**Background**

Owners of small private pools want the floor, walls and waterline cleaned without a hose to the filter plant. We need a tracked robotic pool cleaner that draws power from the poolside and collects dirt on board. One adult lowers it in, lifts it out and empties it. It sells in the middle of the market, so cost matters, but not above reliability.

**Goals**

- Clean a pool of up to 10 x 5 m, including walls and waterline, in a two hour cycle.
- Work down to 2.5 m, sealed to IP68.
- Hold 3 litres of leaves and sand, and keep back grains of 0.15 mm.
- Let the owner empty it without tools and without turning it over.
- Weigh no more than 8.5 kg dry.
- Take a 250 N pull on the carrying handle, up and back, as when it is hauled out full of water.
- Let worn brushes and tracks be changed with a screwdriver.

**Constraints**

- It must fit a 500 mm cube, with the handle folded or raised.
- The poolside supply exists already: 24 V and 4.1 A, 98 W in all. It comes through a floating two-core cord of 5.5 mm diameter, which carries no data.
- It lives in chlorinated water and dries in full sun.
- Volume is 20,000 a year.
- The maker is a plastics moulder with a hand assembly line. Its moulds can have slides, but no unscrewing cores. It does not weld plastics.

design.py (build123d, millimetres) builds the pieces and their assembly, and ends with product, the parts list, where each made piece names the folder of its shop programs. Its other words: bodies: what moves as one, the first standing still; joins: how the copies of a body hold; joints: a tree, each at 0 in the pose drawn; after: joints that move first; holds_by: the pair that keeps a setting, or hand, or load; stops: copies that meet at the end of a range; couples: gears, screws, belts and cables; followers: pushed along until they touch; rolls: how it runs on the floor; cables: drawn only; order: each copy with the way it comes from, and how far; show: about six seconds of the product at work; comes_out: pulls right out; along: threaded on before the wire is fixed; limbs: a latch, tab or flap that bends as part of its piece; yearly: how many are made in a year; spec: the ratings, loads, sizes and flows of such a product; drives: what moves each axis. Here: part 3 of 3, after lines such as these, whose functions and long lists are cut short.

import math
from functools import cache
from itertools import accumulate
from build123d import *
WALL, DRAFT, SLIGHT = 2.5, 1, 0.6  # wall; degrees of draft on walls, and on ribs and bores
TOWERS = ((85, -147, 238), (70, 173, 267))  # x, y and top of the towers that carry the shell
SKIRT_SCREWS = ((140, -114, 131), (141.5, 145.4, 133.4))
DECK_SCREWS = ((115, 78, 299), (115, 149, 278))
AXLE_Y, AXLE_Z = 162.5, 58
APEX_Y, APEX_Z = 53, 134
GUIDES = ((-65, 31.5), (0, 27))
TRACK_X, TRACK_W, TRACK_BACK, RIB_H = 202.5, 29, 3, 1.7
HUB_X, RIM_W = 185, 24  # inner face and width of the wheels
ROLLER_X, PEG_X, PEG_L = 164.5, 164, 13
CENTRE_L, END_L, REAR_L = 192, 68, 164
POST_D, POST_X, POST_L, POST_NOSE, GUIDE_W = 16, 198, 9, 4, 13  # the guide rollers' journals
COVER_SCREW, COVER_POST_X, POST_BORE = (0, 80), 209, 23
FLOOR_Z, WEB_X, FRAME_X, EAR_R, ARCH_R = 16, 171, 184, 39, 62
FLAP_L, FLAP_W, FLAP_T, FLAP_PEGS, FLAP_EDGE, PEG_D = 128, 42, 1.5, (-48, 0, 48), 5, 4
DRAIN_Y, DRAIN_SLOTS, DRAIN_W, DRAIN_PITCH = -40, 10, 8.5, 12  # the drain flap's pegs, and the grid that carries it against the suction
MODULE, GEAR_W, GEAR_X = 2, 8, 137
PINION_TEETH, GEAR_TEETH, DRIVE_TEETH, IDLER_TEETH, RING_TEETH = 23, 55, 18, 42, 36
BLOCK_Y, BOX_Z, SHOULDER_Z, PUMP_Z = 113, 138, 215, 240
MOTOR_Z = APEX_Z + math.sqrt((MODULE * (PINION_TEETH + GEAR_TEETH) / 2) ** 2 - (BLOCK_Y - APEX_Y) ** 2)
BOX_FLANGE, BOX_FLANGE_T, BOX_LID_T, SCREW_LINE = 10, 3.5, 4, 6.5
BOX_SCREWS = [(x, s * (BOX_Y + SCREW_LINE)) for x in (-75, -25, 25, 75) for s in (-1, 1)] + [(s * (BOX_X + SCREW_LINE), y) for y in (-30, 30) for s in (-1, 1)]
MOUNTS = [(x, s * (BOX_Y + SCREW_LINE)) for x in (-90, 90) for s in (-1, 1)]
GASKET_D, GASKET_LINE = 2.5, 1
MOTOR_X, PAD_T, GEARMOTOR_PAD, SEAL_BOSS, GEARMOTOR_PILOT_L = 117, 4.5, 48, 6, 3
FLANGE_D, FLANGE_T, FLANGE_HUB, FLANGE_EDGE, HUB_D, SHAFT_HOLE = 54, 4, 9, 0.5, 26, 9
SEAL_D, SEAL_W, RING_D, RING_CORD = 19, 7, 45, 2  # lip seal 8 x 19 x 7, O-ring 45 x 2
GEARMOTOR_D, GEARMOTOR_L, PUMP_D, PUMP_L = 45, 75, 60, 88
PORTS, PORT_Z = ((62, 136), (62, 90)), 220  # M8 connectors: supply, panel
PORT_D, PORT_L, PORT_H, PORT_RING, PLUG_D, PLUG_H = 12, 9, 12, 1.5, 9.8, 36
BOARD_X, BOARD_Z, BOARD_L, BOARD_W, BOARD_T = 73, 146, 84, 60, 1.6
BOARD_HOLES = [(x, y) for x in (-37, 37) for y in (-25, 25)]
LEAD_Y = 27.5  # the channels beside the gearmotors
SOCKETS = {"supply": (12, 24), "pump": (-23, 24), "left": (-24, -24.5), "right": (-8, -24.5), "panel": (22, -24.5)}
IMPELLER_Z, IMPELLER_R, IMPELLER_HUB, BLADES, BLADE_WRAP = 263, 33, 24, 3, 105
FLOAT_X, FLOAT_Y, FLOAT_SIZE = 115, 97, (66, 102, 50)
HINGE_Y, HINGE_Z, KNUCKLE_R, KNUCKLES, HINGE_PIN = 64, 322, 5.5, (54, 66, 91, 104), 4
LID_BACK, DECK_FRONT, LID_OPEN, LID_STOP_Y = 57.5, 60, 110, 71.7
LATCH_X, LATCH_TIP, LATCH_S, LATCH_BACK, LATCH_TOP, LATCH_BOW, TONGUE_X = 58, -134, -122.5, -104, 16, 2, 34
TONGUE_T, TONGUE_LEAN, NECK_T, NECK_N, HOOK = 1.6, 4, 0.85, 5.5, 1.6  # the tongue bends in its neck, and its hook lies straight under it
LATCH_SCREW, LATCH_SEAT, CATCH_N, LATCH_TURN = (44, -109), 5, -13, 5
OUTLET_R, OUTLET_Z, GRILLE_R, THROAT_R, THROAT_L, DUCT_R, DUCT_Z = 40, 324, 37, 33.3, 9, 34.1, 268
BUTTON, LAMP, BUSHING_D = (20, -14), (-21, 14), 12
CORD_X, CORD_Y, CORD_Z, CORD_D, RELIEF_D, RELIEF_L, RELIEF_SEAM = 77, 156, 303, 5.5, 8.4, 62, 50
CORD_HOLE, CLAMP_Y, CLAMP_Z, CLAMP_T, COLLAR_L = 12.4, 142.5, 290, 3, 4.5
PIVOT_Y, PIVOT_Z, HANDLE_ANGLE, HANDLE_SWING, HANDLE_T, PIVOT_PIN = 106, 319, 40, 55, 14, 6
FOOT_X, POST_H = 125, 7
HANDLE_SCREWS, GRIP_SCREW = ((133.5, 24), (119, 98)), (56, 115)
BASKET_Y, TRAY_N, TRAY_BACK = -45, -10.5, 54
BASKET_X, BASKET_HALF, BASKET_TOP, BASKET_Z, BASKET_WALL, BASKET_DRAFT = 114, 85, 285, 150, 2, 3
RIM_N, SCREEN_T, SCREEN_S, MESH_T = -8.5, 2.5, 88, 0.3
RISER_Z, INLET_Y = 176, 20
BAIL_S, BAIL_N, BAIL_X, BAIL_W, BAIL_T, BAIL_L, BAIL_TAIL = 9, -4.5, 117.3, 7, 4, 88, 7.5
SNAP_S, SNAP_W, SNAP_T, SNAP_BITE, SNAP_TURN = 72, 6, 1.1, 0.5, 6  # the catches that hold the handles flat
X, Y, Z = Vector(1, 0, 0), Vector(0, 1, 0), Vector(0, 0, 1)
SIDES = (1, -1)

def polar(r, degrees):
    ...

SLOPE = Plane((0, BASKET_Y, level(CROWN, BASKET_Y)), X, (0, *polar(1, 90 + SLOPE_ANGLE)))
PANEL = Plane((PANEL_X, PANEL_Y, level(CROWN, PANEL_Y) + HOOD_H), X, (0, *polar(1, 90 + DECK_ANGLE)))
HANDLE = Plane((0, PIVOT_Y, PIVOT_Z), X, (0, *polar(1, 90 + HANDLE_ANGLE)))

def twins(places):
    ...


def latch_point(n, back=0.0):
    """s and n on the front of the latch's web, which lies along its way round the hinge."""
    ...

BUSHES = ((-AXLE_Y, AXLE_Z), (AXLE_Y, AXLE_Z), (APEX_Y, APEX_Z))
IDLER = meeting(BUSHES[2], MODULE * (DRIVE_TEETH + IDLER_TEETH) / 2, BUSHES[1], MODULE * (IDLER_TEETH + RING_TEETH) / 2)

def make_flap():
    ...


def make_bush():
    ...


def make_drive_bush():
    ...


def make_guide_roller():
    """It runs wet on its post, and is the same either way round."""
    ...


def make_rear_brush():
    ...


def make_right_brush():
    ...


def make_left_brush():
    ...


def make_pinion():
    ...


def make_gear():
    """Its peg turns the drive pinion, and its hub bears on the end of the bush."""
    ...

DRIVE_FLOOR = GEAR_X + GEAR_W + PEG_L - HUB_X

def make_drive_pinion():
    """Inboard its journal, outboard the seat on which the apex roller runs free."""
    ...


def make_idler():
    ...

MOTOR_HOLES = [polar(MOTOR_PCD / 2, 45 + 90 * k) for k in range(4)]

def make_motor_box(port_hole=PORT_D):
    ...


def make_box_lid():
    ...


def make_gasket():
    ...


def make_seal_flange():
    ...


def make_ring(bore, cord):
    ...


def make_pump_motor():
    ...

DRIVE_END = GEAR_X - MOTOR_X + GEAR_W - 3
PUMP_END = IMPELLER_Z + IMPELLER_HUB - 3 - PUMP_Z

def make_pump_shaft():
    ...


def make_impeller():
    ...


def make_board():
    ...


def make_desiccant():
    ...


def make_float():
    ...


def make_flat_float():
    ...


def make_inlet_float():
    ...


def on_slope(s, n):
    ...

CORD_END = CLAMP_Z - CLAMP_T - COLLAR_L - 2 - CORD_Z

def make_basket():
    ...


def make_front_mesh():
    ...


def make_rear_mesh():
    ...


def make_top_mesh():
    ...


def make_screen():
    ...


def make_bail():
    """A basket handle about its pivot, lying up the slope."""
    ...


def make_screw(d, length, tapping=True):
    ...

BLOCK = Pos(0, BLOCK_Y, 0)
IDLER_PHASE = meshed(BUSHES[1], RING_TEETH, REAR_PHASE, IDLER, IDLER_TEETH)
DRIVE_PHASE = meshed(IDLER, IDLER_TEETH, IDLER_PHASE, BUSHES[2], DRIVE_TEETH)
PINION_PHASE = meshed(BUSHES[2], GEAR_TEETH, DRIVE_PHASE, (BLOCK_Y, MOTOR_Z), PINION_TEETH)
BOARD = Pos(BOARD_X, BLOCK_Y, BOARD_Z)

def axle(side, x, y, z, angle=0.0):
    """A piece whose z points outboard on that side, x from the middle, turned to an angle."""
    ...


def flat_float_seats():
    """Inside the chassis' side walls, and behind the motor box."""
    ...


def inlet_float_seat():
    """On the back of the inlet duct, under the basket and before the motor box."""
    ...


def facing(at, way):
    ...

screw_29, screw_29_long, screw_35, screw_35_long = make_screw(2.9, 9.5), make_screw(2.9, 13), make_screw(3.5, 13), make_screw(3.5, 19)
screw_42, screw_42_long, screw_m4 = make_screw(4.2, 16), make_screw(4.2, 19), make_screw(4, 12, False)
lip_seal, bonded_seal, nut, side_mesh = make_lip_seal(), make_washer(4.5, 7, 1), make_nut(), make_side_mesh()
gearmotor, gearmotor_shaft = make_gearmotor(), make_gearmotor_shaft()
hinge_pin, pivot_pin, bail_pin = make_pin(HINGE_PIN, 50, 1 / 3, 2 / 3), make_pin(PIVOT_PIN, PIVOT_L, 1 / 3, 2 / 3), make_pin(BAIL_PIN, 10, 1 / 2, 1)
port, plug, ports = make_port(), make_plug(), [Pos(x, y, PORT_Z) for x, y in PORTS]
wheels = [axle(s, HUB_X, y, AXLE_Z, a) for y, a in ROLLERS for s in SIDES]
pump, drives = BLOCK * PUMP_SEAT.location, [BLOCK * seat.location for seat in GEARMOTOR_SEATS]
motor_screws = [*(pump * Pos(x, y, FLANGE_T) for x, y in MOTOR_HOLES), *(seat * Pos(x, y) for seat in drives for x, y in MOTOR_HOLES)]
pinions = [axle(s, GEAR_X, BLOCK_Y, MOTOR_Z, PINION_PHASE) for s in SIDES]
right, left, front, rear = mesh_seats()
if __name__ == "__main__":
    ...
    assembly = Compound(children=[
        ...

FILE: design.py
        axle(1, ROLLER_X - END_L, -AXLE_Y, AXLE_Z, 270) * make_right_brush(),  # Right brush-1
        axle(-1, ROLLER_X - END_L, -AXLE_Y, AXLE_Z, 270) * make_left_brush(),  # Left brush-1
        *[axle(s, ROLLER_X - REAR_L / 2, AXLE_Y, AXLE_Z, 270) * make_rear_brush() for s in SIDES],  # Rear brush
        *[axle(s, HUB_X, y, z, 90) * make_bush() for y, z in BUSHES[:2] for s in SIDES],  # Bush
        *[axle(s, HUB_X, APEX_Y, APEX_Z, 90) * make_drive_bush() for s in SIDES],  # Drive bush
        *[axle(s, TRACK_X, y, z) * make_guide_roller() for s in SIDES for y, z in (*GUIDES, BUSHES[2])],  # Guide roller
        *[axle(s, HUB_X, *IDLER, IDLER_PHASE) * make_idler() for s in SIDES],  # Idler
        *[axle(s, HUB_X, APEX_Y, APEX_Z, DRIVE_PHASE) * make_drive_pinion() for s in SIDES],  # Drive pinion
        *[axle(s, GEAR_X, APEX_Y, APEX_Z, DRIVE_PHASE) * make_gear() for s in SIDES],  # Gear
        *[place * make_pinion() for place in pinions],  # Pinion
        BLOCK * make_motor_box(),  # Motor box-1
        BLOCK * make_box_lid(),  # Motor box lid-1
        BLOCK * Pos(0, 0, BOX_Z - 0.375 * GASKET_D) * make_gasket(),  # Box O-ring-1
        pump * make_seal_flange(),  # Seal flange-1
        *[place * lip_seal for place in (pump * Pos(0, 0, FLANGE_HUB - SEAL_W), *(seat * Pos(0, 0, GEARMOTOR_PILOT_L - PAD_T + 0.3) for seat in drives))],  # Shaft seal
        pump * Pos(0, 0, -0.375 * RING_CORD) * make_ring(RING_D, RING_CORD),  # Flange O-ring-1
        *[place * bonded_seal for place in motor_screws],  # Bonded seal
        pump * Pos(0, 0, -PAD_T) * make_pump_motor(),  # Pump motor-1
        pump * Pos(0, 0, -PAD_T) * make_pump_shaft(),  # Pump motor shaft-1
        *[seat * Pos(0, 0, -PAD_T) * gearmotor for seat in drives],  # Gearmotor
        *[axle(s, MOTOR_X, BLOCK_Y, MOTOR_Z, PINION_PHASE) * gearmotor_shaft for s in SIDES],  # Gearmotor shaft
        Pos(0, BLOCK_Y, IMPELLER_Z) * make_impeller(),  # Impeller-1
        BOARD * make_board(),  # Control board-1
        ports[0] * port,  # Supply socket-1
        ports[1] * port,  # Panel socket-1
        *[place * Pos(0, 0, 0.375 * PORT_RING) * make_ring(PORT_D, PORT_RING) for place in ports],  # Socket O-ring
        ports[0] * plug,  # Supply plug-1
        ports[1] * plug,  # Panel plug-1
        Pos(-59, BLOCK_Y, BOX_Z - BOX_LID_T + WALL) * make_desiccant(),  # Desiccant bag-1
        *[Pos(s * FLOAT_X, FLOAT_Y, SHOULDER_Z) * make_float() for s in SIDES],  # Float
        *[place * make_flat_float() for place in flat_float_seats()],  # Flat float
        inlet_float_seat() * make_inlet_float(),  # Inlet float-1
        Pos() * make_basket(),  # Basket-1
        SLOPE.location * Pos(0, 0, RIM_N) * make_screen(),  # Top screen-1
        SLOPE.location * Pos(0, 0, RIM_N) * make_top_mesh(),  # Top filter mesh-1
        *[seat * side_mesh for seat in (right, left)],  # Side filter mesh
        front * make_front_mesh(),  # Front filter mesh-1
        rear * make_rear_mesh(),  # Rear filter mesh-1
        *[SLOPE.location * Rot(0, 0, a) * Pos(0, BAIL_S, BAIL_N) * make_bail() for a in (0, 180)],  # Basket handle
        Pos(0, INLET_Y, RISER_Z + FLAP_T) * Rot(0, 180, 0) * make_flap(),  # Valve flap-1
        Pos(0, DRAIN_Y, FLOOR_Z - FLAP_T) * make_flap(),  # Valve flap-2
        *[axle(s, KNUCKLES[0], HINGE_Y, HINGE_Z) * hinge_pin for s in SIDES],  # Hinge pin
        *[axle(s, FOOT_X + 0.1, PIVOT_Y, PIVOT_Z) * pivot_pin for s in SIDES],  # Handle pin
        *[axle(s, BAIL_X + BAIL_W - 10, *on_slope(k * BAIL_S, BAIL_N)) * bail_pin for k in SIDES for s in SIDES],  # Basket pin
        *[Pos(x, y, z + WALL) * screw_42 for x, y, z in twins(SKIRT_SCREWS)],  # Skirt screw
        *[Pos(x, y, z + WALL) * screw_42 for x, y, z in twins(TOWERS)],  # Shell screw
        *[facing(at, -Z) * screw_35 for at in twins(DECK_SCREWS)],  # Deck screw
        *[axle(s, COVER_POST_X + WALL + 1, *COVER_SCREW) * make_screw(3.5, 38) for s in SIDES],  # Cover screw
        *[place * Pos(0, 0, PEG_X + 2 * WALL - HUB_X) * screw_42_long for place in wheels],  # Wheel screw
        *[BLOCK * Pos(x, y, BOX_Z + BOX_FLANGE_T) * screw_35_long for x, y in MOUNTS],  # Block screw
        *[BLOCK * facing((x, y, BOX_Z - BOX_LID_T), -Z) * screw_29_long for x, y in BOX_SCREWS],  # Box screw
        facing((CORD_X, CLAMP_Y, CLAMP_Z - CLAMP_T), -Z) * screw_29,  # Fork screw-1
        *[BOARD * Pos(x, y, BOARD_T) * screw_29 for x, y in BOARD_HOLES],  # Board screw
        *[HANDLE.location * facing((u, v, -WALL), -Z) * screw_29 for u, v in twins((*HANDLE_SCREWS, GRIP_SCREW))],  # Handle screw
        *[SLOPE.location * facing((x, s, LATCH_SEAT - WALL), -Z) * screw_29 for x, s in twins((LATCH_SCREW,))],  # Latch screw
        *[place * Pos(0, 0, 1) * make_screw(4, 16, False) for place in motor_screws[:4]],  # Pump screw
        *[place * Pos(0, 0, 1) * screw_m4 for place in motor_screws[4:]],  # Gearmotor screw
        *[axle(s, HUB_X + DRIVE_FLOOR + WALL, APEX_Y, APEX_Z) * screw_42_long for s in SIDES],  # Gear screw
        *[place * Pos(0, 0, GEAR_W) * screw_m4 for place in pinions],  # Pinion screw
        Pos(0, BLOCK_Y, IMPELLER_Z + IMPELLER_HUB) * make_screw(3, 10, False),  # Impeller screw-1
    ])


def copies(name, *numbers):
    return [f"{name}-{n}" for n in (numbers if len(numbers) > 1 else range(1, numbers[0] + 1))]


def made(folder, material, finish, **more):
    return {"folder": folder, "material": material, "finish": finish, **more}


def steel(name):
    return {"bought": name, "material": "stainless steel 316", "finish": "stainless steel"}


def unit(name, material, finish, grams, **more):
    return {"bought": name, "material": material, "finish": finish, "grams": grams, **more}


def thread(d, pitch, start, end, male=False):
    return {"male": male, "d": d, "pitch": pitch, "from": list(start), "to": list(end)}


def put(names, way=None, travel=40, **more):
    names = [names] if isinstance(names, str) else names
    return {"put": names, **({"from": [round(v, 4) for v in way], "travel": travel} if way else {}), **more}


def each_side(name, travel, *pairs):
    """Steps that bring the right and the left copies in from their sides."""
    return [put([f"{name}-{pair[k]}" for pair in pairs or ((1, 2),)], X * s, travel) for k, s in enumerate(SIDES)]


def hinge(name, on, moves, at, axis=(1, 0, 0), **more):
    return {"name": name, "type": "hinge", "on": on, "moves": moves, "at": list(at), "axis": list(axis), **more}


def lead(d, finish, *points):
    """A cable through (place, direction) pairs on the frame."""
    return {"d": d, "finish": finish, "through": [["frame", list(at), list(way)] for at, way in points]}


def socket(name, pin=0.0):
    u, v = SOCKETS[name]
    return Vector(BOARD_X + u + pin, BLOCK_Y + v, BOARD_Z + BOARD_T)


def plug_top(k):
    return (*PORTS[k], PORT_Z + PLUG_H - 0.3), -Z


def in_box(x, y, z):
    return x, BLOCK_Y + y, z


def port_lead(k, name):
    """A socket's cores in their sleeve, folded beside the gearmotor: the box's lid comes 100 mm away on them."""
    side, end = math.copysign(LEAD_Y, PORTS[k][1] - BLOCK_Y), socket(name)
    folds = (((72, 202.5), X), ((102, 202.5), X), ((111, 193.5), -Z), ((102, 184.5), -X), ((66, 184.5), -X), ((57, 175.5), -Z), ((66, 166.5), X), ((end.X - 9, 166.5), X))
    return lead(3, "grey rubber", ((*PORTS[k], PORT_Z - PORT_L + 0.3), -Z), *((in_box(x, side, z), way) for (x, z), way in folds), (end + Z * 9, -Z), (end, -Z))


def motor_leads(d, pitch, name, way, end):
    """Two leads side by side from a socket, over a fold of slack, to a motor."""
    return [lead(d, colour, (socket(name, s * pitch / 2), Z), *((in_box(x, y + s * (d + 0.1) / 2, z), along) for (x, y, z), along in (*way, end))) for s, colour in ((1, "red rubber"), (-1, "black rubber"))]


def panel_lead(at, over, x, y):
    """It hangs in a loop before the box, so that it is plugged with the top off."""
    return lead(3, "grey rubber", (PANEL.from_local_coords((*at, -15.7)), -PANEL.z_dir), over, ((x, y, 255), -Z), ((x, y, 190), -Z), ((x - 12, y, 178), -X), ((x - 24, y, 190), Z),
                ((x - 24, y, 256), Z), ((PORTS[1][0] - 6, PORTS[1][1] - 11, 270), (0.4, 0.9, 0)), plug_top(1))


def catch_limb(name, side, end):
    """One of the basket's four catches: it bends inward about its foot."""
    foot = SLOPE.from_local_coords((side * (BAIL_X - 0.4 - SNAP_T / 2), end * SNAP_S, RIM_N + 0.5))
    return {"name": name, "of": "Basket-1", "box": [list(foot - Vector(2.2, 6.5, -0.5)), list(foot + Vector(2.2, 4, 11))], "at": list(foot), "axis": list(SLOPE.y_dir * -side), "range": [0, SNAP_TURN]}


def roller_steps(k, brushes, side):
    """A roller with its driven plug on that side, and its free end and pivot on the other."""
    steps = [put(f"Roller tube-{k}"), *(put(name, X * s, 340) for name, s in brushes)]
    return {"group": ("front roller", "rear roller")[k - 1], "steps": [*steps, put(f"Roller plug-{k}", X * side, 30), put(f"Idle plug-{k}", X * -side, 30), put(f"Roller pivot-{k}", X * -side, 30)]}


def wheel_body(k):
    return [f"{name}-{k}" for name in ("Wheel", "Wheel cap", "Wheel screw")]


def roller_body(k, brushes):
    return [f"Roller tube-{k}", f"Roller plug-{k}", f"Idle plug-{k}", *brushes]


def side_bodies(k, side):
    return {f"{side} pinion": [f"Gearmotor shaft-{k}", f"Pinion-{k}", f"Pinion screw-{k}"], f"{side} gear": [f"Drive pinion-{k}", f"Gear-{k}", f"Gear screw-{k}"], f"{side} idler": [f"Idler-{k}"],
            **{f"{side} {place} guide": [f"Guide roller-{3 * k - 2 + j}"] for j, place in enumerate(GUIDE_PLACES)}}


def side_joints(s, side):
    turning = (("front wheel", HUB_X, BUSHES[0]), ("rear wheel", HUB_X, BUSHES[1]), ("gear", HUB_X, BUSHES[2]), ("idler", POST_X, IDLER), *((f"{place} guide", TRACK_X, at) for place, at in zip(GUIDE_PLACES, (*GUIDES, BUSHES[2]))))
    return [hinge(f"{side} traction", "frame", f"{side} pinion", (s * MOTOR_X, BLOCK_Y, MOTOR_Z)), *(hinge(f"{side} {name}", "frame", f"{side} {name}", (s * x, *at)) for name, x, at in turning)]


def side_couples(k, side):
    """Motor to rear wheel by gears, 4.78:1; the track turns the front wheel and the guide rollers."""
    meshes = (("gear", "traction", PINION_TEETH / GEAR_TEETH, f"Gear-{k}", f"Pinion-{k}"), ("idler", "gear", DRIVE_TEETH / IDLER_TEETH, f"Idler-{k}", f"Drive pinion-{k}"),
              ("rear wheel", "idler", IDLER_TEETH / RING_TEETH, f"Wheel-{k + 2}", f"Idler-{k}"))
    belted = (("front wheel", f"Wheel-{k}"), *((f"{place} guide", f"Guide roller-{3 * k - 2 + j}") for j, place in enumerate(GUIDE_PLACES)))
    return [*({"follows": f"{side} {name}", "drive": f"{side} {drive}", "ratio": -ratio, "between": [a, b]} for name, drive, ratio, a, b in meshes),
            *({"follows": f"{side} {name}", "drive": f"{side} rear wheel", "between": [c, f"Wheel-{k + 2}"], "belt": f"Track-{k}"} for name, c in belted)]


GREY, BLACK, PALE, WHITE, NATURAL = "#4b4a52 plastic", "#1d1d1f plastic", "#d6d3d4 plastic", "#e4e2e6 plastic", "#eeeae0 plastic"
# The motors are ordered with their faces, shaft ends and flying leads as drawn; with plus on its red lead, the pump's shaft turns anticlockwise, seen on its end.
GEARMOTOR = "geared DC motor 24 V 14 W, 15:1, 200 rpm, 0.4 N m, brushed, with suppression capacitors"
PUMP_MOTOR = "DC motor 24 V 65 W, 2800 rpm, 0.165 N m, brushed, on two ball bearings, with suppression capacitors"
MOTOR_THREADS = [thread(4, 0.7, (x, y, 0), (x, y, -9)) for x, y in MOTOR_HOLES]
BUSHING_THREAD = [thread(BUSHING_D, 1, (0, 0, 0), (0, 0, -16), True)]
PORT_THREADS = [thread(PORT_D, 1, (0, 0, 0), (0, 0, -PORT_L), True), thread(8, 1, (0, 0, 4), (0, 0, PORT_H), True)]
PLUG_THREAD = [thread(8, 1, (0, 0, 5.5), (0, 0, PORT_H))]
GUIDE_PLACES, HANDS = ("front", "middle", "apex"), ((1, 1, "right"), (2, -1, "left"))
FRONT_BRUSHES, REAR_BRUSHES = ["Centre brush-1", "Right brush-1", "Left brush-1"], copies("Rear brush", 2)
WALL_MESHES = ["Side filter mesh-1", "Side filter mesh-2", "Front filter mesh-1", "Rear filter mesh-1"]
UP_SLOPE, OFF_SLOPE = SLOPE.y_dir, SLOPE.z_dir
CATCHES = [(f"{place} {side} catch", s, end) for place, end in (("rear", 1), ("front", -1)) for _, s, side in HANDS]
NECK_MIDDLE = (NECK_N + LATCH_TOP - WALL) / 2

product = {
    "name": "Tracked robotic pool cleaner",
    "yearly": 20000,
    "pieces": {
        "Chassis": made("chassis", "ASA", BLACK),
        "Skirt": made("skirt", "ASA", GREY),
        "Shell": made("shell", "ASA", GREY),
        "Deck": made("deck", "ASA", GREY),
        "Lid": made("lid", "PC", "clear"),
        "Latch": made("latch", "acetal (POM)", PALE),
        "Handle front": made("handle_front", "ASA", "#333336 plastic"),
        "Handle back": made("handle_back", "ASA", "#333336 plastic"),
        "Grip": made("grip", "ASA", "#2a2a2c plastic"),
        "Outlet grille": made("grille", "ASA", BLACK),
        "Panel": made("panel", "PC", "#2c2c2f plastic"),
        "Cord relief": made("cord_relief", "TPU", "black rubber"),
        "Cord fork": made("cord_fork", "acetal (POM)", NATURAL),
        "Track": made("track", "TPU", "black rubber"),
        "Right track cover": made("right_cover", "ASA", BLACK),
        "Left track cover": made("left_cover", "ASA", BLACK),
        "Wheel": made("wheel", "ASA", BLACK),
        "Wheel cap": made("wheel_cap", "ASA", PALE),
        "Roller plug": made("roller_plug", "PVC", BLACK),
        "Idle plug": made("idle_plug", "PVC", BLACK),
        "Roller pivot": made("roller_pivot", "acetal (POM)", BLACK),
        "Roller tube": made("roller_tube", "PVC", BLACK),
        "Centre brush": made("centre_brush", "rubber EPDM", "black rubber"),
        "Right brush": made("right_brush", "rubber EPDM", WHITE),
        "Left brush": made("left_brush", "rubber EPDM", WHITE),
        "Rear brush": made("rear_brush", "rubber EPDM", "black rubber"),
        "Bush": made("bush", "acetal (POM)", BLACK),
        "Drive bush": made("drive_bush", "acetal (POM)", BLACK),
        "Guide roller": made("guide_roller", "acetal (POM)", BLACK),
        "Idler": made("idler", "acetal (POM)", NATURAL),
        "Drive pinion": made("drive_pinion", "PBT-GF30", BLACK),
        "Gear": made("gear", "acetal (POM)", NATURAL),
        "Pinion": made("pinion", "acetal (POM)", NATURAL),
        "Motor box": made("motor_box", "PBT-GF30", BLACK, threads=[thread(PORT_D, 1, (x, y - BLOCK_Y, PORT_Z), (x, y - BLOCK_Y, PORT_Z - 8)) for x, y in PORTS]),
        "Motor box lid": made("box_lid", "PBT-GF30", BLACK),
        "Seal flange": made("seal_flange", "stainless steel 316", "stainless steel"),
        "Impeller": made("impeller", "PP-GF30", BLACK),
        "Control board": made("board", "FR4", "green"),
        "Float": made("trim_float", "foam", WHITE),
        "Flat float": made("flat_float", "foam", WHITE),
        "Inlet float": made("inlet_float", "foam", WHITE),
        "Basket": made("basket", "PP", "#b9b9bb plastic"),
        "Top screen": made("screen", "PP", WHITE),
        "Basket handle": made("bail", "PP-GF30", "#cfcfd1 plastic"),
        "Top filter mesh": made("top_mesh", "PP", "#a9a9ab plastic"),  # woven, 100 micron, drawn as a plain sheet
        "Side filter mesh": made("side_mesh", "PP", "#a9a9ab plastic"),
        "Front filter mesh": made("front_mesh", "PP", "#a9a9ab plastic"),
        "Rear filter mesh": made("rear_mesh", "PP", "#a9a9ab plastic"),
        "Valve flap": made("flap", "rubber EPDM", "black rubber"),
        "Gearmotor": unit(GEARMOTOR, "mild steel S235", "zinc steel", 380, threads=MOTOR_THREADS),
        "Gearmotor shaft": unit(GEARMOTOR, "stainless steel 316", "stainless steel", 20, threads=[thread(4, 0.7, (0, 0, DRIVE_END), (0, 0, DRIVE_END - 11))]),
        "Pump motor": unit(PUMP_MOTOR, "mild steel S235", "blackened steel", 800, threads=MOTOR_THREADS),
        "Pump motor shaft": unit(PUMP_MOTOR, "stainless steel 316", "stainless steel", 45, threads=[thread(3, 0.5, (0, 0, PUMP_END), (0, 0, PUMP_END - 9))]),
        "Shaft seal": unit("twin-lip shaft seal 8 x 19 x 7, NBR, stainless spring", "rubber NBR", "black rubber", 3),
        "Flange O-ring": {"bought": "ORING 45x2", "material": "rubber EPDM"},
        "Box O-ring": unit("O-ring 195 x 2.5, EPDM", "rubber EPDM", "black rubber", 4),
        "Bonded seal": unit("bonded sealing washer M4, A4 and EPDM", "stainless steel 316", "stainless steel", 0.2),
        "Supply socket": unit("M8 panel connector, male, 4-pole, 30 V 4 A, IP68, M12 x 1 fixing, potted leads", "stainless steel 316", "stainless steel", 12, threads=PORT_THREADS),
        "Panel socket": unit("M8 panel connector, male, 3-pole, 60 V 4 A, IP68, M12 x 1 fixing, potted leads", "stainless steel 316", "stainless steel", 12, threads=PORT_THREADS),
        "Socket O-ring": {"bought": "ORING 12x1.5", "material": "rubber EPDM"},
        "Supply plug": unit("M8 cable connector, female, 4-pole, 30 V 4 A, IP68, moulded on the cord", "TPU", BLACK, 5, threads=PLUG_THREAD),
        "Panel plug": unit("M8 cable connector, female, 3-pole, 60 V 4 A, IP68, moulded on the leads of button and lamp", "TPU", BLACK, 5, threads=PLUG_THREAD),
        "Cord": unit("floating cord, PUR, 2 x 0.75 mm2, 24 V 6 A", "TPU", "black rubber", 2),
        "Desiccant bag": unit("desiccant bag, silica gel 10 g, self-adhesive", "felt", "#c9a36a plastic", 11),
        "Power button": unit("piezo push button M12, IP68, 3.3 V signal, potted lead", "PC", WHITE, 9, threads=BUSHING_THREAD),
        "Status lamp": unit("LED indicator M12, IP68, 2 V 5 mA, potted lead", "PC", "blackened steel", 7, threads=BUSHING_THREAD),
        "Panel nut": steel("ISO4035 M12x1"),  # with this fine pitch it is sold as ISO 8675
        "Hinge pin": steel("grooved pin ISO 8742 4 x 50"),
        "Handle pin": steel("grooved pin ISO 8742 6 x 14"),
        "Basket pin": steel("grooved pin ISO 8745 3 x 10"),
        **{name: steel("TAPPING 4.2x16") for name in ("Skirt screw", "Shell screw")},
        "Deck screw": steel("TAPPING 3.5x13"),
        "Cover screw": steel("TAPPING 3.5x38"),
        **{name: steel("TAPPING 2.9x9.5") for name in ("Board screw", "Handle screw", "Latch screw", "Fork screw")},
        "Pinion screw": steel("ISO7045 M4x12 with locking patch"),
        **{name: steel("TAPPING 4.2x19") for name in ("Wheel screw", "Gear screw")},
        "Block screw": steel("TAPPING 3.5x19"),
        "Box screw": steel("TAPPING 2.9x13"),
        "Pump screw": steel("ISO7045 M4x16"),
        "Gearmotor screw": steel("ISO7045 M4x12 with locking patch"),
        "Impeller screw": steel("ISO7045 M3x10 with locking patch"),
    },
    "bodies": {
        "frame": ["Chassis-1"],
        "right front wheel": [*wheel_body(1), *roller_body(1, FRONT_BRUSHES)],  # the right track turns the front brush, the left one the rear brush
        "left front wheel": [*wheel_body(2), "Roller pivot-1"],
        "right rear wheel": [*wheel_body(3), "Roller pivot-2"],
        "left rear wheel": [*wheel_body(4), *roller_body(2, REAR_BRUSHES)],
        **{name: body for k, _, side in HANDS for name, body in side_bodies(k, side).items()},
        "impeller": ["Pump motor shaft-1", "Impeller-1", "Impeller screw-1"],
        "lid": ["Lid-1", "Latch-1", *copies("Latch screw", 2)],
        "handle": ["Handle front-1", "Handle back-1", "Grip-1", *copies("Handle screw", 6)],
        "basket": ["Basket-1", "Top screen-1", "Top filter mesh-1", *WALL_MESHES, "Valve flap-1"],
        "rear basket handle": ["Basket handle-1", *copies("Basket pin", 1, 2)],
        "front basket handle": ["Basket handle-2", *copies("Basket pin", 3, 4)],
    },
    "joins": [
        *([c, "Chassis-1", "press"] for c in (*copies("Bush", 4), *copies("Drive bush", 2))),
        *([f"{name}-{k}", f"Roller tube-{k}", "glue"] for name in ("Roller plug", "Idle plug") for k in (1, 2)),
        *([c, f"Roller tube-{k}", "press"] for k, brushes in ((1, FRONT_BRUSHES), (2, REAR_BRUSHES)) for c in brushes),  # stretched on
        ["Shaft seal-1", "Seal flange-1", "press"],
        *([c, "Motor box-1", "press"] for c in copies("Shaft seal", 2, 3)),
        *([c, "Deck-1", "press"] for c in (*copies("Handle pin", 2), *copies("Hinge pin", 2))),
        *([f"Basket pin-{k}", f"Basket handle-{(k + 1) // 2}", "press"] for k in range(1, 5)),
        ["Cord relief-1", "Cord-1", "overmould"],
        ["Valve flap-1", "Basket-1", "snap"],
        ["Valve flap-2", "Chassis-1", "snap"],
        *(["Basket-1", c, "overmould"] for c in WALL_MESHES),
        ["Top screen-1", "Top filter mesh-1", "overmould"],
        ["Top screen-1", "Basket-1", "snap"],
        ["Outlet grille-1", "Deck-1", "snap"],
        ["Panel-1", "Deck-1", "glue"],
        *([c, "Motor box-1", "glue"] for c in (*copies("Float", 2), "Flat float-3")),
        *([c, "Chassis-1", "glue"] for c in copies("Flat float", 2)),
        ["Inlet float-1", "Chassis-1", "glue"],
        ["Desiccant bag-1", "Motor box lid-1", "glue"],
    ],
    "joints": [
        *(joint for _, s, side in HANDS for joint in side_joints(s, side)),
        hinge("impeller", "frame", "impeller", (0, BLOCK_Y, PUMP_Z), Z),
        hinge("lid", "frame", "lid", (0, HINGE_Y, HINGE_Z), -X, range=[0, LID_OPEN], after={"latch": LATCH_TURN}, holds_by=["Latch-1", "Shell-1"]),
        hinge("handle", "frame", "handle", (0, PIVOT_Y, PIVOT_Z), range=[0, HANDLE_SWING], holds_by="hand"),
        {"name": "basket", "type": "slide", "on": "frame", "moves": "basket", "at": [0, BASKET_Y, BASKET_TOP], "axis": [0, 0, 1], "range": [0, 180], "comes_out": True, "holds_by": "hand",
         "after": {"latch": LATCH_TURN, "lid": LID_OPEN, "rear basket handle": 90, "front basket handle": 90}},
        *(hinge(name, "basket", name, (0, *on_slope(s * BAIL_S, BAIL_N)), X * s, range=[0, 90], after={"latch": LATCH_TURN, "lid": LID_OPEN}, holds_by=hold)
          for name, s, hold in (("rear basket handle", 1, ["Basket handle-1", "Basket-1"]), ("front basket handle", -1, "hand"))),  # both snap flat; raised, the front one falls back
    ],
    "limbs": [
        {"name": "latch", "of": "Latch-1", "box": [[-TONGUE_X - 0.5, LATCH_TIP, CATCH_N - 7], [TONGUE_X + 0.5, LATCH_S + 5.5, NECK_MIDDLE]],
         "at": [0, *on_slope(*latch_point(NECK_MIDDLE, NECK_T / 2))], "axis": [1, 0, 0], "range": [0, LATCH_TURN]},
        *(catch_limb(*catch) for catch in CATCHES),
        *({"name": name, "of": f"Valve flap-{k}", "box": [[-FLAP_L, -FLAP_W, -1], [FLAP_L, -FLAP_EDGE, FLAP_T + 1]], "at": [0, y - FLAP_EDGE, z + FLAP_T / 2], "axis": [way, 0, 0], "range": [0, angle]}
          for name, k, y, z, way, angle in (("inlet flap", 1, INLET_Y, RISER_Z, -1, 60), ("drain flap", 2, DRAIN_Y, FLOOR_Z - FLAP_T, 1, 25))),
    ],
    "followers": [{"joint": name, "between": ["Basket-1", f"Basket handle-{1 if end > 0 else 2}"], "toward": -1} for name, _, end in CATCHES],
    "stops": [
        {"joint": "lid", "at": 0, "between": ["Lid-1", "Shell-1"]},
        {"joint": "lid", "at": LID_OPEN, "between": ["Lid-1", "Deck-1"]},
        {"joint": "handle", "at": 0, "between": ["Handle back-1", "Deck-1"]},
        {"joint": "handle", "at": HANDLE_SWING, "between": ["Handle front-1", "Deck-1"]},
        {"joint": "basket", "at": 0, "between": ["Basket-1", "Shell-1"]},
        *({"joint": name, "at": at, "between": [f"Basket handle-{k}", "Basket-1"]} for k, name in ((1, "rear basket handle"), (2, "front basket handle")) for at in (0, 90)),
    ],
    "couples": [couple for k, _, side in HANDS for couple in side_couples(k, side)],
    "rolls": {"along": [0, -1, 0], "wheels": [["right front wheel", "Centre brush-1"]], "driven_by": "right front wheel"},
    "drives": [
        *({"joint": f"{side} traction", "by": [f"Gearmotor-{k}", f"Gearmotor shaft-{k}"], "rated": 0.4, "peak": 0.8, "speed": 1200} for k, _, side in HANDS),
        {"joint": "impeller", "by": ["Pump motor-1", "Pump motor shaft-1"], "rated": 0.165, "peak": 0.25, "speed": 16800},
    ],

    # 24 V, 4.1 A from the poolside supply, through the 2 x 0.75 mm2 cord, supply plug and socket (two poles each way) to J1, a 6.3 A fuse, the reverse guard Q1 and a surge diode.
    # Gearmotors, 0.6 A each and 1.1 A at peak: H-bridges U3 (left, J3) and U6 (right, J4), which chop at 1.1 A; two leads each. One runs against the other to turn the robot.
    # Pump motor, 2.7 A and 4.1 A at peak: H-bridge U5, J2, two leads. It chops at a limit that the controller sets: 4.1 A while the tracks stand, and what they leave of 4.1 A while they run.
    # No brake or encoder. 3.3 V, 20 mA from U1: controller U2, accelerometer U4, and through J5, panel socket and plug the power button, which starts and stops all drives, and the lamp.
    "cables": [
        lead(CORD_D, "black rubber", ((CORD_X, CORD_Y, CORD_Z + CORD_END + 0.3), -Z), ((CORD_X + 3, CORD_Y, 195), -Z), ((99, CORD_Y + 3, 176), X), ((118, CORD_Y, 195), Z), ((112, CORD_Y, 248), Z),
             ((84, PORTS[0][1] + 2, 275), -X), plug_top(0)),  # a loop behind the box, so that it is plugged with the top off
        panel_lead(BUTTON, ((85, 85, 279), (-0.5, -0.7, -0.5)), 76, 68), panel_lead(LAMP, ((62, 112, 280), -Y), 70, 64),
        port_lead(0, "supply"), port_lead(1, "panel"),
        *motor_leads(2, 3.96, "pump", (((50, 26, 172), Z), ((50, LEAD_Y, 198), Z), ((43, LEAD_Y, 205), -X), ((36, LEAD_Y, 198), -Z), ((36, 22, 170), -Z)), ((26, 13, PUMP_Z - PUMP_L + 9), (-0.9, -0.4, 0))),
        *motor_leads(1.3, 2.5, "right", (((58, -LEAD_Y, 161), -X), ((50, -LEAD_Y, 168), Z), ((48, -LEAD_Y, 200), Z), ((42, -26, 206), -X), ((36, -22, 200), -Z)), ((44.3, -14, MOTOR_Z), X)),
        *motor_leads(1.3, 2.5, "left", (((43, -23, 160), -X), ((24, -21, 148), -X), ((-24, -21, 148), -X), ((-48, -LEAD_Y, 166), Z), ((-48, -LEAD_Y, 200), Z), ((-42, -26, 206), X), ((-36, -22, 200), -Z)), ((-44.3, -14, MOTOR_Z), -X)),
    ],
    "order": [
        put("Chassis-1"),
        put("Valve flap-2", -Z, 15),
        put("Inlet float-1", path=[list(Y * 3), [0, 0, 200]]),
        *each_side("Bush", 30, (1, 2), (3, 4)), *each_side("Drive bush", 50), *each_side("Drive pinion", 50),
        *(put(f"Gear-{k}", path=[[-15 * s, 0, 0], [0, 0, 130]]) for k, s, _ in HANDS), *each_side("Gear screw", 70),
        {"group": "motor block", "steps": [
            put("Motor box-1"),
            *(step for k, s, _ in HANDS for step in (
                put([f"Gearmotor-{k}", f"Gearmotor shaft-{k}"], path=[[-27 * s, 0, 0], [0, 0, -80]]),
                put(copies("Bonded seal", *range(4 * k + 1, 4 * k + 5)), X * s, 30), put(copies("Gearmotor screw", *range(4 * k - 3, 4 * k + 1)), X * s, 35), put(f"Shaft seal-{k + 1}", X * s, 30))),
            put(["Pump motor-1", "Pump motor shaft-1"], -Z, 160), put("Flange O-ring-1", Z, 50),
            {"group": "flange", "steps": [put("Seal flange-1"), put("Shaft seal-1", Z, 15)]},
            put("@flange", Z, 55), put(copies("Bonded seal", 4), Z, 50), put(copies("Pump screw", 4), Z, 55),
            put(copies("Socket O-ring", 2), Z, 85), put(["Supply socket-1", "Panel socket-1"], Z, 85),
            {"group": "box lid", "steps": [put("Motor box lid-1"), put("Control board-1", Z, 15), put(copies("Board screw", 4), Z, 20), put("Desiccant bag-1", Z, 20), put("Box O-ring-1", Z, 20)]},
            put("@box lid", -Z, 40),
            put(copies("Box screw", len(BOX_SCREWS)), -Z, 25),
            put("Impeller-1", Z, 30), put("Impeller screw-1", Z, 20)]},
        put("@motor block", Z, 80),
        put(copies("Block screw", 4), Z, 175),
        *(put(f"Pinion-{k}", path=[[13 * s, 0, 0], [0, 0, 130]]) for k, s, _ in HANDS), *each_side("Pinion screw", 70),
        put(copies("Float", 2), Z, 90),
        *each_side("Idler", 40), *each_side("Guide roller", 30, (1, 4), (2, 5), (3, 6)),
        roller_steps(1, zip(FRONT_BRUSHES, (1, 1, -1)), 1), put("@front roller", -Y, 110),
        *each_side("Wheel", 70, (1, 2)),
        roller_steps(2, zip(REAR_BRUSHES, SIDES), -1), put("@rear roller", Y, 110),
        *each_side("Wheel", 70, (3, 4)),
        *each_side("Track", 40),
        put("Right track cover-1", X, 30), put("Left track cover-1", -X, 30), *each_side("Cover screw", 55),
        *each_side("Wheel cap", 65, (1, 2), (3, 4)), *each_side("Wheel screw", 80, (1, 2), (3, 4)),
        put("Skirt-1", Z, 185), put(copies("Skirt screw", 4), Z, 180),
        *(put(f"Flat float-{k}", path=[list(way * 3), [0, 0, 200]]) for k, way in enumerate((-X, X, Y), 1)),
        {"group": "top", "steps": [
            put("Shell-1"),
            {"group": "deck", "steps": [
                put("Deck-1"),
                {"group": "handle", "steps": [put("Handle back-1"), put("Handle front-1", HANDLE.z_dir, 30), put("Grip-1", HANDLE.z_dir, 30), put(copies("Handle screw", 6), -HANDLE.z_dir, 30)]},
                put("@handle", path=[[0, *polar(15, 65)], [0, 0, 60]]),
                *(put(f"Handle pin-{k}", path=[[-15 * s, 0, 0], [0, -30, 120]]) for k, s in ((1, 1), (2, -1))),
                put("Panel-1", path=[list(PANEL.z_dir * 3), [0, 0, 130]]), *(put(c, path=[list(PANEL.z_dir * 20), [0, 0, 130]]) for c in ("Power button-1", "Status lamp-1")),
                put(copies("Panel nut", 2), -PANEL.z_dir, 60),
                {"group": "cord", "steps": [put("Cord-1"), put("Cord relief-1", Z, 90)]}, put("@cord", Z, 130),  # its plug goes through the deck first
                put("Cord fork-1", path=[[0, -16, 0], [0, 0, -30]]), put("Fork screw-1", -Z, 25)]},
            put("@deck", Z, 50),
            put(copies("Deck screw", 4), -Z, 180)]},
        put(["Supply plug-1", "Panel plug-1"], Z, 60),  # on their leads, while the top is held beside them
        put("@top", Z, 160), put(copies("Shell screw", 4), Z, 200),
        put("Outlet grille-1", Z, 110),
        {"group": "basket", "steps": [  # the meshes come moulded in
            put("Basket-1"), *(put(c, path=[list(way * 12), [0, 0, 160]]) for c, way in zip(WALL_MESHES, (-X, X, Y, -Y))), put("Valve flap-1", Z, 140),
            {"group": "screen", "steps": [put("Top filter mesh-1"), put("Top screen-1", OFF_SLOPE, 20)]},
            put("@screen", OFF_SLOPE, 30)]},
        put("@basket", Z, 270),
        *(step for k, s in ((1, 1), (2, -1)) for step in (
            put(f"Basket handle-{k}", turn={"at": [0, *on_slope(s * BAIL_S, BAIL_N)], "axis": [s, 0, 0], "angle": 80}, path=[list(UP_SLOPE * 4 * s), list(OFF_SLOPE * 20), [0, 0, 150]]),
            *(put(f"Basket pin-{2 * k - 1 + j}", path=[[10.5 * side, 0, 0], [0, 0, 140]]) for j, side in enumerate(SIDES)))),
        {"group": "lid", "steps": [put("Lid-1"), put("Latch-1", OFF_SLOPE, 45), put(copies("Latch screw", 2), -OFF_SLOPE, 35)]},
        put("@lid", turn={"at": [0, HINGE_Y, HINGE_Z], "axis": [-1, 0, 0], "angle": 20}, path=[[0, 0, 170]]),
        *each_side("Hinge pin", 175),
    ],
    "show": [
        {"move": {"right traction": -1200, "left traction": -1200, "impeller": 2400}, "seconds": 1.5, "steady": True},
        {"move": {"left traction": -2200, "impeller": 3900}, "seconds": 1, "steady": True},
        {"move": {"latch": LATCH_TURN, "handle": HANDLE_SWING}, "seconds": 0.5},
        {"move": {"lid": LID_OPEN, "handle": 0}, "seconds": 1},
        {"move": {"rear basket handle": 90, "front basket handle": 90}, "seconds": 0.7},
        {"move": {"basket": 170}, "seconds": 1.3},
    ],
    "spec": {
        "size": [443, 441, 415],
        "grams": 7500,
        "volts": 24, "watts": 98, "ip": 68, "depth_m": 2.5, "use": "outdoor, wet",
        "loads": [{"on": "Grip-1", "newtons": 250, "way": [0, *polar(1, 64)]}],
        "flows": [{"of": "water", "bar": 0.1, "in": [0, 70, 24], "out": [24, BLOCK_Y + 5, OUTLET_Z - 10], "open": {"inlet flap": 60}}],
    },
}
